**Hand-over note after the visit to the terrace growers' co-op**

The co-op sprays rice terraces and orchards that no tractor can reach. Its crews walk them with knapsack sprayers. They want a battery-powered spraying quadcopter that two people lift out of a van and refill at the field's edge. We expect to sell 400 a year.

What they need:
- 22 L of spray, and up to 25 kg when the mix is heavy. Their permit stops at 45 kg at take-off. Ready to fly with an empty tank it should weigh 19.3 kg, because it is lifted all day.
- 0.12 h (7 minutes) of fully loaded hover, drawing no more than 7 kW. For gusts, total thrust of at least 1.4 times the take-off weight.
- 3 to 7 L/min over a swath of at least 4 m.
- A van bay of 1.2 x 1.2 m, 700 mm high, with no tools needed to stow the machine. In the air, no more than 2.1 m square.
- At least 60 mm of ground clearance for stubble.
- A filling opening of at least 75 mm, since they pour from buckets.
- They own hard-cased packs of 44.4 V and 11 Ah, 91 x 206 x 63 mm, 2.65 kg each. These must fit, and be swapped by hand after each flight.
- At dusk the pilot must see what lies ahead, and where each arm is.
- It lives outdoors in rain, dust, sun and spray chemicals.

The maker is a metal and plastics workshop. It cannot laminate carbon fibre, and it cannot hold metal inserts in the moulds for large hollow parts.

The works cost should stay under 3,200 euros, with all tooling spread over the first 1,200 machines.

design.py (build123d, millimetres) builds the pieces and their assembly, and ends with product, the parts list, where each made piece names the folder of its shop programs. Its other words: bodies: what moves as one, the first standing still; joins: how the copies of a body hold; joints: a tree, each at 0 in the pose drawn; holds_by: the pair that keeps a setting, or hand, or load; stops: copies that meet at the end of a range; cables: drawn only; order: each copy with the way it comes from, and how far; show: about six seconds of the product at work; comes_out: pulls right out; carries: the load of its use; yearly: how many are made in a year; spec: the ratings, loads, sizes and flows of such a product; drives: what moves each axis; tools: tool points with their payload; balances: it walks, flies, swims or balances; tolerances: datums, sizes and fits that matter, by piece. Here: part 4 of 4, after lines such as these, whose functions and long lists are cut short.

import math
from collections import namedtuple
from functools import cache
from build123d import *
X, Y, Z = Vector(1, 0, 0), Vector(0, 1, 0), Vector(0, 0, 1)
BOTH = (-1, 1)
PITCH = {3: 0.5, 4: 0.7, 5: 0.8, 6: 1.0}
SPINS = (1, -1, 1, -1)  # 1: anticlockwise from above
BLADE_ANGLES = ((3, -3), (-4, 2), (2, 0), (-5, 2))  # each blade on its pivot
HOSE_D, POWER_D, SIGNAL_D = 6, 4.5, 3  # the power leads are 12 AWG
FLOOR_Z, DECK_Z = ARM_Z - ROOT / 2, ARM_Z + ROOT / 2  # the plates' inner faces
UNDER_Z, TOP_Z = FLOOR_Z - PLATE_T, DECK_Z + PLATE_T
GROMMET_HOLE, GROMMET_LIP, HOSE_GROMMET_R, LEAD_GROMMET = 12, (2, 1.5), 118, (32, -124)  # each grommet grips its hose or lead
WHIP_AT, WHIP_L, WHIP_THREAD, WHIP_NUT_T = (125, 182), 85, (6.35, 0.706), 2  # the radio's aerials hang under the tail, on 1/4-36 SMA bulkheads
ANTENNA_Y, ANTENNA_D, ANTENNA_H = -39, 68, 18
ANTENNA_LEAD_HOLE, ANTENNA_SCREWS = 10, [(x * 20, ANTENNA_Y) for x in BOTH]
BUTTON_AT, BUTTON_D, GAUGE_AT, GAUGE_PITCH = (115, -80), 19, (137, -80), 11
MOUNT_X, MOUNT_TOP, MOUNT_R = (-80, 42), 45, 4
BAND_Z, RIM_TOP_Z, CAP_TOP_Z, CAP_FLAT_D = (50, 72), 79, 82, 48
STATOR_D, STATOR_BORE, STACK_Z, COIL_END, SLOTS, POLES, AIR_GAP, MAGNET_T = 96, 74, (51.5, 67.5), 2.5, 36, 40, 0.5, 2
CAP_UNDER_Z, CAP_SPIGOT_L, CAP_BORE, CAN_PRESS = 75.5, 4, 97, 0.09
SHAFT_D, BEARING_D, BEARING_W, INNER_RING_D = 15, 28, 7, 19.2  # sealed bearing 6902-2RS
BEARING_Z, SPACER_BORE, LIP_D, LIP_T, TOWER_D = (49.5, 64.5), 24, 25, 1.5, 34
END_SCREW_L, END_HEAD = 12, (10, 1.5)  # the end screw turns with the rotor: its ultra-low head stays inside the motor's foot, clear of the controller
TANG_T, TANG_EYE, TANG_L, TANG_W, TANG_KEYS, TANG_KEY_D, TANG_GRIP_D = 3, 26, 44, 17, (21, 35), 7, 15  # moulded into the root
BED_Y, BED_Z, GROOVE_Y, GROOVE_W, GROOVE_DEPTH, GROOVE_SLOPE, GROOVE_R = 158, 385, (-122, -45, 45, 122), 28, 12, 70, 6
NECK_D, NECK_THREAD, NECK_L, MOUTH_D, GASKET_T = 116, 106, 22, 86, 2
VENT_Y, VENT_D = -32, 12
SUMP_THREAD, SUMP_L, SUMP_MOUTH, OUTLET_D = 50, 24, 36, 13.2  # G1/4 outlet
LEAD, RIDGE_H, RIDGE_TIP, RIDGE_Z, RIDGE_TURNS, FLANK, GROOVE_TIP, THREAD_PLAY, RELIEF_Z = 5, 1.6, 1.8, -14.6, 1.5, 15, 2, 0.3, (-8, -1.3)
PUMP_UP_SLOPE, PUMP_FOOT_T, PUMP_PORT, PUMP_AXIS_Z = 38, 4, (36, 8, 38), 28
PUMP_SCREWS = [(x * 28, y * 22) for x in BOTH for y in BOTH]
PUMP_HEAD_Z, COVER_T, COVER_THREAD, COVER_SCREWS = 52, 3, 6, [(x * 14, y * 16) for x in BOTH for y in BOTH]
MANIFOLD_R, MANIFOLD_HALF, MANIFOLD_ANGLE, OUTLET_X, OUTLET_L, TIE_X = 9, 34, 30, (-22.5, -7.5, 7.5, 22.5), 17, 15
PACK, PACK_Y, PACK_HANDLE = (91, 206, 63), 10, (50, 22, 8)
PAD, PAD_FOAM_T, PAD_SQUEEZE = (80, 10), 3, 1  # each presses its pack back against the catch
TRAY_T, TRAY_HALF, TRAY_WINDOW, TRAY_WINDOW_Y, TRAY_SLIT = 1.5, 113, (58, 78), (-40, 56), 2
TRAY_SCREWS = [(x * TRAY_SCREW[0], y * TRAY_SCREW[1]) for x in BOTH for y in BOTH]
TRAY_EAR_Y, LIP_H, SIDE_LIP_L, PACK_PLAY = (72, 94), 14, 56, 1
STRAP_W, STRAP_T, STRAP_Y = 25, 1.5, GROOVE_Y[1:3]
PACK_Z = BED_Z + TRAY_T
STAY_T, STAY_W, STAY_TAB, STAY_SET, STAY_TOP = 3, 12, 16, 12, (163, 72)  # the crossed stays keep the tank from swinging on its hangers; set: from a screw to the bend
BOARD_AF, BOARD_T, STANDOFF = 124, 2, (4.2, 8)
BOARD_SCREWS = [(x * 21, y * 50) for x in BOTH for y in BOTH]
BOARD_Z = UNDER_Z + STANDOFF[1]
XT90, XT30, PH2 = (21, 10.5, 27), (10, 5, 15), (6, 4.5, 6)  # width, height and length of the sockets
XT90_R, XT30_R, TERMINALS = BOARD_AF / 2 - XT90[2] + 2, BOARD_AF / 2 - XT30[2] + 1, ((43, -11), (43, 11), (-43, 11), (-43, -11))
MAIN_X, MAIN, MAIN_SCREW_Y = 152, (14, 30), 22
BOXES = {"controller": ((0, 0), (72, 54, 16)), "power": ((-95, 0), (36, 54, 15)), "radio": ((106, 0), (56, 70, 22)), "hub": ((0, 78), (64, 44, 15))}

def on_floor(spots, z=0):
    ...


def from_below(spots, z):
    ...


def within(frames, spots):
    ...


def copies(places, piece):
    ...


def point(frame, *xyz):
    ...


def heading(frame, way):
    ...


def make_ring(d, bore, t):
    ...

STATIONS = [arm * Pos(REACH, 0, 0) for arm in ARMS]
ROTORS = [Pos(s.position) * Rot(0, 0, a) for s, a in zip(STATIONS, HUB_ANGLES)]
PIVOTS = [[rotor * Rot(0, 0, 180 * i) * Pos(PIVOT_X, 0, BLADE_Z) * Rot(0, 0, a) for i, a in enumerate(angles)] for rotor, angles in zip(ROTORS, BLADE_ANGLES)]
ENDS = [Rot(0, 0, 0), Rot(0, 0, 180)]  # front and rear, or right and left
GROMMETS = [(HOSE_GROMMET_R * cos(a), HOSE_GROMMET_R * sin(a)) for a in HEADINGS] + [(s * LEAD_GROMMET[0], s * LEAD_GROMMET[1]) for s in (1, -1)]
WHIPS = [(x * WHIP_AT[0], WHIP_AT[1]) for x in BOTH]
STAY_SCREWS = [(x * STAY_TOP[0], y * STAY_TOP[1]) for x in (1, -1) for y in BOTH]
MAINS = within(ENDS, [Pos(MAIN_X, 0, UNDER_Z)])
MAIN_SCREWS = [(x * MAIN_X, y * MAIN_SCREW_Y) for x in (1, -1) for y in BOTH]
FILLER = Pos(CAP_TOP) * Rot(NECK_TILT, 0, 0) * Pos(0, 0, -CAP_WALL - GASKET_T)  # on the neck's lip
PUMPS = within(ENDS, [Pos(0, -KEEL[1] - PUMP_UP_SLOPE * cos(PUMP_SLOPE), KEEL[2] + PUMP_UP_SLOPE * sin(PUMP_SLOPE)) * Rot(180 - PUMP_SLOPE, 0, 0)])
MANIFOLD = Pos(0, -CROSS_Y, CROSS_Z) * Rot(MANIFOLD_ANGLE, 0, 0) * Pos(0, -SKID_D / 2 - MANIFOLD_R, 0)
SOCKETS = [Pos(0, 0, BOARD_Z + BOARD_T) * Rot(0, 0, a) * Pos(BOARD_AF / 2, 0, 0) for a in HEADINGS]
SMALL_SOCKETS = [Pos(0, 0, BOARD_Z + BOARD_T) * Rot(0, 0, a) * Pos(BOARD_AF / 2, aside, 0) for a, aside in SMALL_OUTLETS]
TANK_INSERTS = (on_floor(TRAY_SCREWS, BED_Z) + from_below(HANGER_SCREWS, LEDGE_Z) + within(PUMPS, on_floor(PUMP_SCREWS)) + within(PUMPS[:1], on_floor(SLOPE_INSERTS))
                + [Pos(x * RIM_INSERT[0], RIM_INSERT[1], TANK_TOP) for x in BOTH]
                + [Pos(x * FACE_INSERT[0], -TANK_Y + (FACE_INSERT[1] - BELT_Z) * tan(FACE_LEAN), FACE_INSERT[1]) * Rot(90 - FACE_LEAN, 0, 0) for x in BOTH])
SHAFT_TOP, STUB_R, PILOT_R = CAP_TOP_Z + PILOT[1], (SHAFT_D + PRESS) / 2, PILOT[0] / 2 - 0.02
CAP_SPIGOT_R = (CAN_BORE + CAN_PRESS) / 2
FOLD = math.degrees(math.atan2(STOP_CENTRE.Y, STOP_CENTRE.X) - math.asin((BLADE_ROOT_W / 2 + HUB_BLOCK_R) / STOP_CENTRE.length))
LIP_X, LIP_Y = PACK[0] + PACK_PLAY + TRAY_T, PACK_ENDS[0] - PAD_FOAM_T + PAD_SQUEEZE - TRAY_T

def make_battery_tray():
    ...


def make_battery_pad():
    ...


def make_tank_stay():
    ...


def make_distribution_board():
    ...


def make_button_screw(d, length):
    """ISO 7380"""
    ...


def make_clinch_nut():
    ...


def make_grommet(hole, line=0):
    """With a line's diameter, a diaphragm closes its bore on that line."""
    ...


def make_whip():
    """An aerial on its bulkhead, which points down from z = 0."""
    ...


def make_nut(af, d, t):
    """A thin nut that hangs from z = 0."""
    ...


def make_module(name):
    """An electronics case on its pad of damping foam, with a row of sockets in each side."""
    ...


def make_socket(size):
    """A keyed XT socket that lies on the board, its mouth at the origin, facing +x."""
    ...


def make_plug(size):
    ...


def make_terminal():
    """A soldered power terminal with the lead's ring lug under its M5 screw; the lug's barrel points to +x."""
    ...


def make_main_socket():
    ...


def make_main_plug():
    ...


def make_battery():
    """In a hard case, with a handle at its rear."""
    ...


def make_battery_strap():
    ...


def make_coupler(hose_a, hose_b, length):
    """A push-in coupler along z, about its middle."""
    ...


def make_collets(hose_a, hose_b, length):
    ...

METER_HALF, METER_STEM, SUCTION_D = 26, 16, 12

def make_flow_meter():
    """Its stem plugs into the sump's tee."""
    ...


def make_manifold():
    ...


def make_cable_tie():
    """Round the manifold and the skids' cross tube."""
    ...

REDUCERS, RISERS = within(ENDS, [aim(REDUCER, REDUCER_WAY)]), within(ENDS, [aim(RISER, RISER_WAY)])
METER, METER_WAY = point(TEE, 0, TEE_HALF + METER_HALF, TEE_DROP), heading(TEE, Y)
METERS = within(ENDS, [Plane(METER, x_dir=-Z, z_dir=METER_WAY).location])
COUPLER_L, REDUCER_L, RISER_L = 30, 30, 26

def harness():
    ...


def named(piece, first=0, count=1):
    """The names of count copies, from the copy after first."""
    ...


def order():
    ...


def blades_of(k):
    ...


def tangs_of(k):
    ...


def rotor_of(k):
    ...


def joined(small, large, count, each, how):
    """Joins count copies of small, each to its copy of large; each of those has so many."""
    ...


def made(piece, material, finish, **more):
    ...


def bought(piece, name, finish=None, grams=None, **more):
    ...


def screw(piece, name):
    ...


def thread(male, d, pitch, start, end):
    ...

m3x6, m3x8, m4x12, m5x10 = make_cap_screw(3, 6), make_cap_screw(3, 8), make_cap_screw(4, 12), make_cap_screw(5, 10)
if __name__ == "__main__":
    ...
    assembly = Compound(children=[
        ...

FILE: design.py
        *copies(within(PUMPS, on_floor(COVER_SCREWS, PUMP_HEAD_Z + COVER_T)), m3x8),  # Valve cover screw
        *copies(within(PUMPS, on_floor(PUMP_SCREWS, PUMP_FOOT_T)), m4x12),  # Pump screw, thread lock
        *copies(METERS, make_flow_meter()),  # Flow meter
        *copies(REDUCERS, make_coupler(12, 8, REDUCER_L)),  # Reducer
        *copies(REDUCERS, make_collets(12, 8, REDUCER_L)),  # Reducer collets
        *copies(RISERS, make_coupler(8, 8, RISER_L)),  # Check valve
        *copies(RISERS, make_collets(8, 8, RISER_L)),  # Check valve collets
        MANIFOLD * make_manifold(),  # Manifold-1
        *copies([MANIFOLD * Pos(x * TIE_X, 0, 0) for x in BOTH], make_cable_tie()),  # Cable tie
        *copies(on_floor(GROMMETS, UNDER_Z), make_grommet(GROMMET_HOLE, HOSE_D)),  # Grommet
        *copies(on_floor(WHIPS, UNDER_Z), make_whip()),  # Radio aerial
        *copies(on_floor(WHIPS, FLOOR_Z + WHIP_NUT_T), make_nut(8, WHIP_THREAD[0], WHIP_NUT_T)),  # Aerial nut
        Pos(0, 0, BED_Z) * make_battery_tray(),  # Battery tray-1
        *copies(ENDS, make_tank_stay()),  # Tank stay
        *copies(from_below(STAY_SCREWS, UNDER_Z - STAY_T), make_clinch_nut()),  # Stay nut
        *copies(on_floor(STAY_SCREWS, FLOOR_Z), make_button_screw(4, 8)),  # Stay screw, thread lock
        *copies(on_floor(TRAY_SCREWS, PACK_Z + STAY_T), make_button_screw(4, 12)),  # Tray screw, locking patch
        *copies([Pos(x * (PAD[0] / 2 + 4), LIP_Y + TRAY_T, BED_Z + LIP_H - PAD[1] / 2) * Rot(-90, 0, 0) for x in BOTH], make_battery_pad()),  # Battery pad
        *copies([Pos(x * PACK[0] / 2, PACK_Y, PACK_Z) for x in BOTH], make_battery()),  # Battery
        *copies([Pos(0, y, 0) for y in STRAP_Y], make_battery_strap()),  # Battery strap
        *copies(MAINS, make_main_socket()),  # Main socket
        *copies(MAINS, make_main_plug()),  # Main plug
        *copies(on_floor(MAIN_SCREWS, FLOOR_Z), m3x6),  # Main socket screw, locking patch
        Pos(0, 0, BOARD_Z) * make_distribution_board(),  # Distribution board-1
        *copies(on_floor(BOARD_SCREWS, UNDER_Z), make_ring(STANDOFF[0], 3, STANDOFF[1])),  # Standoff
        *copies(on_floor(BOARD_SCREWS, BOARD_Z + BOARD_T), m3x8),  # Board screw, thread lock
        *copies([Pos(x, y, BOARD_Z + BOARD_T) * Rot(0, 0, 180 * (x < 0)) for x, y in TERMINALS], make_terminal()),  # Power terminal
        *copies(SOCKETS, make_socket(XT90)),  # Arm socket
        *copies(SOCKETS, make_plug(XT90)),  # Arm plug
        *copies(SMALL_SOCKETS, make_socket(XT30)),  # Small socket
        *copies(SMALL_SOCKETS, make_plug(XT30)),  # Small plug
        Pos(*BOXES["controller"][0], TOP_Z) * make_module("controller"),  # Flight controller-1
        Pos(*BOXES["power"][0], TOP_Z) * make_module("power"),  # Power module-1
        Pos(*BOXES["radio"][0], TOP_Z) * make_module("radio"),  # Radio-1
        Pos(*BOXES["hub"][0], TOP_Z) * make_module("hub"),  # CAN hub-1
    ])

ALLOY, SHEET_ALLOY, NYLON, STAINLESS = "aluminium 6061-T6", "aluminium 5052-H32", "PA6-GF30", "stainless steel 303"
STRONG_ALLOY, PPS = "aluminium 7075-T6", "PPS-GF40"
ORANGE, BLACK, CARBON, BRIGHT = "#f2690d plastic", "black plastic", "#2b2c2a plastic", "aluminium"
ANODISED, DARK = "#e2540f anodised", "black anodised"
MOTOR = "frameless outrunner motor set 9616, 36 slots 40 poles, 110 rpm/V, 48 V 3600 W, sensorless"
PUMP = "brushless motor with diaphragm pump head and controller, 48 V 60 W, 4 L/min at 5 bar"
NOZZLE = "twin nozzle set with 6 mm push-in inlet, anti-drip valve, quarter-turn caps and 110-02 flat-fan tips"
RPM = 6  # degrees a second
STOWED = 85

product = {
    "name": "Agricultural spraying quadcopter drone",
    "yearly": 400,
    "pieces": dict([
        made("Canopy", "ASA", ORANGE), made("Lower plate", ALLOY, DARK), made("Upper deck", ALLOY, DARK),
        made("Side seal", "foam", "black foam"), made("Rear seal", "foam", "black foam"), made("Front seal", "foam", "black foam"),
        made("Canopy bracket", SHEET_ALLOY, BRIGHT), made("Nose bracket", SHEET_ALLOY, DARK), made("Camera housing", "ASA", BLACK),
        made("Arm", ALLOY, DARK), made("Arm fairing", "ASA", CARBON), made("Root block", ALLOY, BRIGHT), made("Arm bung", "foam", "black foam"), made("Arm collar", "rubber EPDM", "black rubber"),
        made("Tube clamp", ALLOY, ANODISED), made("Motor mount", ALLOY, ANODISED), made("Mount lid", ALLOY, BRIGHT),
        made("Motor base", ALLOY, ANODISED), made("Bearing spacer", ALLOY, BRIGHT), made("Motor shaft", STAINLESS, "stainless steel"), made("Rotor cap", ALLOY, "#f57414 anodised"),
        made("Propeller hub", ALLOY, BRIGHT), made("Hub plate", ALLOY, BRIGHT), made("Blade bush", STAINLESS, "stainless steel"), made("Blade washer", "acetal (POM)", BLACK),
        made("Propeller blade CCW", PPS, "#3d3e3b plastic"), made("Propeller blade CW", PPS, "#3d3e3b plastic"), made("Blade tang", STRONG_ALLOY, BRIGHT),
        made("Lamp lens", "PC", "clear"), made("Lamp board", "FR4", "white plastic"),
        made("Stem plate", ALLOY, BRIGHT), made("Stem socket", NYLON, BLACK), made("Drop tube", ALLOY, DARK),
        made("Skid", ALLOY, BRIGHT), made("Skid joiner", STRONG_ALLOY, BRIGHT), made("Skid saddle", ALLOY, DARK), made("Skid cap", ALLOY, DARK),
        made("Tank", "HDPE", "#e6e3dc plastic"), made("Filler cap", "PP", "#0a5cb8 plastic"), made("Sump cap", "PP", "white plastic"),
        made("Filler gasket", "foam", "black foam"), made("Sump gasket", "foam", "black foam"), made("Tank stay", SHEET_ALLOY, BRIGHT),
        made("Tank hanger", ALLOY, BRIGHT), made("Battery tray", SHEET_ALLOY, BRIGHT), made("Battery pad", "foam", "black foam"), made("Distribution board", "FR4", "green plastic"),
        made("Tank rail", ALLOY, BRIGHT), made("Hanger post", ALLOY, BRIGHT), made("Pillar", ALLOY, BRIGHT), made("Antenna gasket", "rubber EPDM", "black rubber"),
        *[screw(piece, name) for piece, name in (
            ("Bracket screw, thread lock", "ISO4762 M3x6"), ("Antenna screw, locking patch", "ISO4762 M3x8"), ("Nose screw, thread lock", "ISO7380 M4x6"), ("Camera screw", "TAPPING 2.9x9.5"), ("Lamp screw", "TAPPING 2.9x9.5"),
            ("Deck screw, thread lock", "ISO7380 M5x10"), ("Root screw, thread lock", "ISO4762 M5x10"), ("Pinch screw, thread lock", "ISO4762 M3x16"), ("Pin screw, thread lock", "ISO4026 M3x5"),
            ("Mount screw, thread lock", "ISO4762 M4x12"), ("Lid screw, thread lock", "ISO4762 M3x8"), ("Motor screw, thread lock", "ISO4762 M4x20"),
            ("Hub screw, thread lock", "ISO4762 M4x20"), ("Centre screw, thread lock", "ISO4762 M6x16"), ("Pivot bolt, thread lock", "ISO4762 M5x25"),
            ("Stem plate screw, thread lock", "ISO4762 M3x8"), ("Socket screw, thread lock", "ISO4762 M3x8"), ("Skid screw, thread lock", "ISO4762 M4x30"), ("Tank screw, locking patch", "ISO4762 M4x25"),
            ("Post foot screw, thread lock", "ISO4762 M5x10"), ("Post head screw, thread lock", "ISO7380 M5x10"), ("Lens screw, locking patch", "ISO7380 M3x6"), ("Nozzle screw, locking patch", "ISO4762 M3x6"), ("Stay screw, thread lock", "ISO7380 M4x8"),
            ("Hanger screw, thread lock", "ISO4762 M6x20"), ("Pump screw, thread lock", "ISO4762 M4x12"), ("Valve cover screw", "ISO4762 M3x8"), ("Tray screw, locking patch", "ISO7380 M4x12"), ("Main socket screw, locking patch", "ISO4762 M3x6"), ("Board screw, thread lock", "ISO4762 M3x8"))],
        bought("Clinch nut", "CLINCH M4"), bought("Skid nut", "CLINCH M4"), bought("Nose nut", "CLINCH M4"), bought("Stay nut", "CLINCH M4"), bought("Standoff", "STANDOFF M3x8"),
        bought("Thumb screw", "knurled thumb screw M4x8 with locking patch, black stainless", "blackened steel", 4, material="stainless steel 304", threads=[thread(True, 4, PITCH[4], (0, 0, 0), (0, 0, -8))]),
        bought("Bearing outer ring", "BEARING 6902"), bought("Bearing inner ring", "BEARING 6902"),
        bought("Circlip", "internal circlip DIN 472 28x1.2", "stainless steel", 1.3, material="stainless spring steel 301", flexible=True),
        bought("Pivot spring", "wave spring washer 12.4x19, 100 N at 0.9 fitted, 1.8 free", "stainless steel", 0.5, material="stainless spring steel 301", flexible=True),
        bought("Wave washer", "bearing preload wave spring washer 15.2x19, 1 fitted, 1.6 free", "stainless steel", 0.3, material="stainless spring steel 301", flexible=True),
        bought("End screw, thread lock", "ultra-low head socket screw M6x12, head 10x1.5, stainless A2", "stainless steel 304", 3.2, material="stainless steel 304",
               threads=[thread(True, 6, PITCH[6], (0, 0, 0), (0, 0, -END_SCREW_L))]),
        bought("End washer", "washer DIN 9021 M6, 18x1.6", "stainless steel", 2.8, material="stainless steel 304"),
        bought("Stator", MOTOR, "copper", 350), bought("Magnet ring", MOTOR, "black paint", 142),
        bought("Motor controller", "potted field-oriented motor controller (ESC) 6-14S 80 A, 120 A peak, PWM and CAN, 12 V lamp outlet", BLACK, 85),
        bought("Phase plug", "keyed three-pole motor plug with 4 mm contacts, 60 A, 110 A peak", "#e8b818 plastic", 6),
        bought("Nozzle body", NOZZLE, BLACK, 52, material="PA6"), bought("Nozzle cap", NOZZLE, "#f2480d plastic", 7, material="acetal (POM)"), bought("Spray tip", NOZZLE, "#e0c030 plastic", 1, material="acetal (POM)"),
        *[bought(piece + part, name, finish, grams, material="acetal (POM)") for piece, name in (("Stem coupler", "push-in hose coupler 6 mm"), ("Reducer", "push-in hose reducer 12 to 8 mm"), ("Check valve", "push-in check valve 8 mm"))
          for part, finish, grams in (("", BLACK, 5), (" collets", "#2446c8 plastic", 2))],
        bought("Tank insert", "INSERT M4x10"),
        bought("Vent valve", "tank breather valve M12 with seal", "white plastic", 3, material="PP", threads=[thread(True, VENT_D, 1.5, (0, 0, 0), (0, 0, -8))]),
        bought("Vent nut", "nylon gland nut M12x1.5", "white plastic", 1, material="PA6", threads=[thread(False, VENT_D, 1.5, (0, 0, 0), (0, 0, -4))]),
        bought("Sump tee", "push-in swivel branch tee G1/4 with seal, three 12 mm ports", BLACK, 26, material="acetal (POM)", threads=[thread(True, OUTLET_D, 1.337, (0, 0, 0), (0, 0, -12))]),
        bought("Sump strainer", "suction strainer G1/4, 50 mesh", "white plastic", 8, material="PP", threads=[thread(False, OUTLET_D, 1.337, (0, 0, 0), (0, 0, -8))]),
        bought("Drain cock", "quarter-turn drain cock with 12 mm stem", BLACK, 10, material="PP"),
        bought("Pump", PUMP, BLACK, 255, threads=[thread(False, 3, PITCH[3], (x, y, PUMP_HEAD_Z), (x, y, PUMP_HEAD_Z - COVER_THREAD)) for x, y in COVER_SCREWS]),
        bought("Pump rotor", PUMP, "black paint", 60), bought("Pump valve cover", PUMP, "#d8a820 plastic", 15),
        bought("Flow meter", "flow meter 0.45-5 L/min, 5 V, 12 mm stem and push-in port", "white plastic", 28), bought("Manifold", "push-in hose manifold, 2 x 8 mm in, 4 x 6 mm out", BLACK, 24, material="acetal (POM)"),
        bought("Cable tie", "cable tie 3.6 mm, UV black", BLACK, 1, material="PA6", flexible=True), bought("Grommet", "rubber diaphragm grommet for a 12 mm hole and a 6 mm line", "black rubber", 0.8, material="rubber EPDM"),
        bought("Wire bush", "plain nylon bush 18x20x6", BLACK, 0.4, material="PA6"), bought("Arm grommet", "rubber grommet for a 16 mm hole", "black rubber", 0.8, material="rubber EPDM"),
        bought("Nose grommet", "rubber grommet for a 12 mm hole", "black rubber", 0.6, material="rubber EPDM"),
        bought("Battery", "hard-cased lithium polymer battery pack 12S 44.4 V 11 Ah 25C with protection board, thermistor, 200 A fuse and 8 AWG leads", "#25272b plastic", 2650),
        bought("Battery strap", "hook-and-loop webbing strap 25 mm", "black fabric", 14, material="fabric", flexible=True),
        bought("Main socket", "keyed panel anti-spark battery socket QS8, 500 V 150 A, 300 A peak", BLACK, 24, threads=[thread(False, 3, PITCH[3], (0, y * MAIN_SCREW_Y, 0), (0, y * MAIN_SCREW_Y, -5)) for y in BOTH]),
        bought("Main plug", "keyed anti-spark battery plug QS8, 500 V 150 A, 300 A peak", "#e8b818 plastic", 26), bought("Power terminal", "board power terminal M5 with ring lug, 175 A", "brass", 13),
        bought("Arm socket", "board socket XT90PW, 90 A", "#e8b818 plastic", 8), bought("Arm plug", "plug XT90, 90 A", "#e8b818 plastic", 8),
        bought("Small socket", "board socket XT30PW, 15 A", "#e8b818 plastic", 1.5), bought("Small plug", "plug XT30, 15 A", "#e8b818 plastic", 1.5),
        bought("Lamp socket", "board socket JST PH, 2 pins, 2 A", "white plastic", 0.2), bought("Lamp plug", "plug JST PH, 2 pins, 2 A", "white plastic", 0.2),
        bought("Flight controller", "agricultural flight controller with two IMUs and barometer, 5 V 3 W", BLACK, 87), bought("Power module", "power module 12-60 V in, 5 V 5 A and 12 V 4 A out", BLACK, 41),
        bought("Radio", "radio control and video link 2.4 GHz with fan, 12 V 6 W", BLACK, 90), bought("CAN hub", "CAN hub with pump and flow meter ports, 5 V", BLACK, 45),
        bought("Radio aerial", "whip antenna 2.4 GHz on a sealed SMA bulkhead", BLACK, 9, threads=[thread(True, *WHIP_THREAD, (0, 0, 9), (0, 0, 0))]),
        bought("Aerial nut", "SMA bulkhead nut 1/4-36", "brass", 0.4, material="brass C360", threads=[thread(False, *WHIP_THREAD, (0, 0, 0), (0, 0, -WHIP_NUT_T))]),
        bought("Satellite antenna", "GNSS antenna with compass, 5 V, CAN", "#35363a plastic", 48, threads=[thread(False, 3, PITCH[3], (x, y - ANTENNA_Y, 0), (x, y - ANTENNA_Y, 7)) for x, y in ANTENNA_SCREWS]),
        bought("Gauge button", "sealed push button switch 19 mm, 24 V 2 A", "#f3dcc0 plastic", 14, threads=[thread(True, BUTTON_D, 1, (0, 0, 0), (0, 0, -12))]),
        bought("Button nut", "panel nut M19x1", "stainless steel", 3, threads=[thread(False, BUTTON_D, 1, (0, 0, 0), (0, 0, -3))]),
        bought("Charge gauge", "potted charge gauge with four LEDs, 5 V, read from the power module", "#5a3420 plastic", 4),
        bought("Camera", "sealed camera module 720p, 12 V 1.5 W", BLACK, 14), bought("Headlamp", "sealed LED spot lamp 16 mm, 12 V 3 W", "#f4ecd8 plastic", 9),
    ]),
    "bodies": {"frame": ["Lower plate-1"], "filler cap": ["Filler cap-1", "Filler gasket-1", "Vent valve-1", "Vent nut-1"], **{f"rotor {k + 1}": rotor_of(k) for k in range(4)},
               **{f"blade {k + 1}{'ab'[i]}": [blades_of(k)[i], tangs_of(k)[i]] for k in range(4) for i in range(2)}, **{f"pump rotor {k + 1}": named("Pump rotor", k) for k in range(2)}},
    "joins": [
        *joined("Root block", "Arm", 8, 2, "glue"), *joined("Arm fairing", "Arm", 4, 1, "glue"), *[[f"Arm fairing-{k + 1}", f"Root block-{2 * k + 2}", "glue"] for k in range(4)],
        *joined("Arm collar", "Arm fairing", 4, 1, "glue"), *joined("Arm bung", "Arm", 4, 1, "press"), *joined("Arm grommet", "Arm", 4, 1, "snap"), *joined("Tube clamp", "Arm", 4, 1, "clamp"),
        *[[blade, tang, "overmould"] for k in range(4) for blade, tang in zip(blades_of(k), tangs_of(k))],
        # The controller is potted in its mount with a compound that carries its heat
        *joined("Motor controller", "Motor mount", 4, 1, "glue"), *joined("Stator", "Motor base", 4, 1, "glue"),
        # The can is shrunk on with retaining compound, and grips harder as the motor warms
        *joined("Magnet ring", "Rotor cap", 4, 1, "press"),
        # The inner rings are a push fit on the h6 journal, so that the wave washer can shift the upper one
        *joined("Bearing outer ring", "Motor base", 8, 2, "press"), *joined("Bearing inner ring", "Motor shaft", 8, 2, "press"), *joined("Circlip", "Motor base", 4, 1, "snap"),
        *joined("Motor shaft", "Rotor cap", 4, 1, "press"), *joined("Drop tube", "Stem socket", 4, 1, "glue"),
        *[[f"Skid joiner-{i}", f"Skid-{j}", "glue"] for i in (1, 2) for j in (1, 2)],
        *joined("Clinch nut", "Canopy bracket", 4, 1, "press"), *joined("Standoff", "Lower plate", 4, 4, "press"),
        *joined("Tank insert", "Tank", len(TANK_INSERTS), len(TANK_INSERTS), "press"), *joined("Grommet", "Lower plate", len(GROMMETS), len(GROMMETS), "snap"),
        *joined("Side seal", "Lower plate", 2, 2, "glue"), *joined("Rear seal", "Lower plate", 1, 1, "glue"), *joined("Front seal", "Lower plate", 2, 2, "glue"),
        *joined("Nose grommet", "Nose bracket", 3, 3, "snap"), *joined("Camera", "Camera housing", 1, 1, "glue"), *joined("Headlamp", "Camera housing", 2, 2, "glue"),
        # The modules stand on self-adhesive pads of damping foam
        *[[f"{module}-1", "Upper deck-1", "glue"] for module in ("Flight controller", "Power module", "Radio", "CAN hub")],
        *joined("Power terminal", "Distribution board", 4, 4, "solder"), *joined("Arm socket", "Distribution board", 4, 4, "solder"), *joined("Small socket", "Distribution board", 3, 3, "solder"),
        *joined("Lamp socket", "Lamp board", 4, 1, "solder"),
        # Plugs hold by their sprung contacts and the stems of meters and cock by the tee's collets; all come out by hand
        *joined("Lamp plug", "Lamp socket", 4, 1, "press"), *joined("Arm plug", "Arm socket", 4, 1, "press"), *joined("Small plug", "Small socket", 3, 1, "press"), *joined("Main plug", "Main socket", 2, 1, "press"),
        *joined("Phase plug", "Motor controller", 4, 1, "press"), *joined("Flow meter", "Sump tee", 2, 2, "press"), ["Drain cock-1", "Sump tee-1", "press"], *joined("Stay nut", "Tank stay", 4, 2, "press"),
        *joined("Skid nut", "Lower plate", 8, 8, "press"), *joined("Nose nut", "Nose bracket", 2, 2, "press"), *joined("Wire bush", "Motor mount", 4, 1, "press"),
        ["Filler gasket-1", "Filler cap-1", "press"], ["Sump gasket-1", "Sump cap-1", "press"],
        # The straps shut by hook and loop
        *joined("Battery pad", "Battery tray", 2, 2, "glue"), *[[f"Battery strap-{i}", held, "tie"] for i in (1, 2) for held in ("Battery-1", "Battery-2", "Battery tray-1")],
        *[[f"Cable tie-{i}", held, "tie"] for i in (1, 2) for held in ("Manifold-1", f"Skid-{3 - i}")],
    ],
    "joints": [
        *[{"name": f"rotor {k + 1}", "type": "hinge", "on": "frame", "moves": f"rotor {k + 1}", "at": tuple(point(ROTORS[k], 0, 0, sum(STACK_Z) / 2)), "axis": (0, 0, SPINS[k])} for k in range(4)],
        *[{"name": f"blade {k + 1}{'ab'[i]} fold", "type": "hinge", "on": f"rotor {k + 1}", "moves": f"blade {k + 1}{'ab'[i]}", "at": tuple(PIVOTS[k][i].position), "axis": (0, 0, 1),
           "range": [-FOLD - BLADE_ANGLES[k][i], FOLD - BLADE_ANGLES[k][i]], "holds_by": [f"Blade washer-{4 * k + 2 * i + 2}", blades_of(k)[i]]} for k in range(4) for i in range(2)],
        *[{"name": f"pump {k + 1}", "type": "hinge", "on": "frame", "moves": f"pump rotor {k + 1}", "at": tuple(point(p, 0, -58, PUMP_AXIS_Z)), "axis": tuple(heading(p, Y))} for k, p in enumerate(PUMPS)],
        {"name": "filler cap", "type": "screw", "on": "frame", "moves": "filler cap", "at": tuple(FILLER.position), "axis": tuple(heading(FILLER, Z)), "pitch": LEAD, "range": [0, 900],
         "comes_out": True, "holds_by": ["Filler gasket-1", "Tank-1"]},
    ],
    "stops": [{"joint": f"blade {k + 1}{'ab'[i]} fold", "at": side * FOLD - BLADE_ANGLES[k][i], "between": [blades_of(k)[i], f"Propeller hub-{k + 1}"]} for k in range(4) for i in range(2) for side in BOTH],
    # 46 kg hover at 3150 rpm and 4.4 N m a rotor; full throttle gives about 4000 rpm, 7 N m and 180 N. Eight tips pass 3 L/min at 0.7 bar and 8 at 5 bar.
    "drives": [*[{"joint": f"rotor {k + 1}", "by": [f"Stator-{k + 1}", f"Magnet ring-{k + 1}"], "rated": 4.5, "peak": 9, "speed": 5000 * RPM} for k in range(4)],
               *[{"joint": f"pump {k + 1}", "by": [f"Pump-{k + 1}", f"Pump rotor-{k + 1}"], "rated": 0.15, "peak": 0.3, "speed": 3500 * RPM} for k in range(2)]],
    "tolerances": {"Motor base": {"features": [{"at": (BEARING_D / 2, 0, BEARING_Z[1]), "size": [-0.021, 0]}]},  # M7
                   "Motor shaft": {"features": [{"at": (SHAFT_D / 2, 0, BEARING_Z[1]), "size": "h6"}, {"at": (STUB_R, 0, CAP_UNDER_Z + 3), "size": "h6"}]},
                   "Rotor cap": {"features": [{"at": (SHAFT_D / 2, 0, CAP_UNDER_Z + 3), "size": "H6"}, {"at": (CAP_SPIGOT_R, 0, BAND_Z[1] - 2), "size": "h7"}]}},
    "tools": [{"on": "Tank-1", "at": (0, 0, BED_Z), "payload_kg": 25}],
    "balances": True,
    "carries": [{"on": ["Tank-1"], "newtons": 245}],
    # 44.4 V, two 12S packs in parallel: 165 A in hover with a full tank (5800 W at the shafts, 85% through motors and controllers, 42 V under load), 350 A for seconds at full throttle.
    #   Each pack: its own 200 A fuse, 8 AWG leads, keyed anti-spark plug and pair of board terminals (83 A, 175 A peak); either pack alone holds a hover long enough to land.
    #   Each rotor: XT90 outlet, two 12 AWG wires (41 A, 86 A peak) that are threaded through the arm before their plug is soldered on,
    #     its 80 A controller, a keyed plug and three 12 AWG phase leads (51 A, 104 A peak); throttle and telemetry by the signal lead from the flight controller.
    #   Each pump: XT30 outlet behind a 5 A blade fuse, sleeved lead (1.4 A) to its own controller; speed from the CAN hub, whose lead joins the sleeve behind the plug.
    #   Power module: XT30 outlet behind a 5 A blade fuse. All three fuses are pulled through the deck.
    # 12 V 4 A from the power module, by way of the flight controller's ports: radio with its fan and two aerials on coax, camera (through the radio), two headlamps.
    # 12 V 0.1 A from each motor controller: its arm's lamp board.
    # 5 V 5 A from the power module: flight controller, CAN hub, satellite antenna, flow meters (through the pumps' sleeves), charge gauges and their buttons.
    # The rotors have no brakes or encoders. The radio's disarm stops rotors and pumps; pulling the two main plugs cuts every rail.
    # The hoses stand among the cables; they carry the reducers, check valves and stem couplers, whose collets grip them
    "cables": harness(),
    "order": order(),
    "show": [{"move": {f"blade {k + 1}{'ab'[i]} fold": (1 if (k < 2) == (i == 0) else -1) * STOWED - BLADE_ANGLES[k][i] for k in range(4) for i in range(2)}, "seconds": 1},
             {"move": {f"blade {k + 1}{side} fold": 0 for k in range(4) for side in "ab"}, "seconds": 1}, {"light": True, "seconds": 0.4},
             {"move": {f"rotor {k + 1}": 360 for k in range(4)}, "seconds": 1.2},
             {"move": {**{f"rotor {k + 1}": 2520 for k in range(4)}, "pump 1": 2160, "pump 2": 2160}, "seconds": 3, "steady": True}],
    "spec": {"grams": 14000 + 2 * 2650, "volts": 44.4, "watts": 7000, "run_hours": 0.12, "use": "vehicle, outdoor, wet", "rpm": 3000,
             "loads": [{"on": "Motor mount-1", "newtons": 225, "way": (0, 0, 1), "at": tuple(point(STATIONS[0], 0, 0, MOUNT_TOP))},
                       {"on": blades_of(0)[0], "newtons": 4200, "way": tuple(heading(PIVOTS[0][0], X)), "at": tuple(point(PIVOTS[0][0], TANG_L, 0, 0))}],
             "flows": [{"of": "water", "bar": 0.03, "in": tuple(point(FILLER, 0, 0, -NECK_L)), "out": tuple(METER + METER_WAY * (METER_HALF - 3)), "bore": 4}]},
}
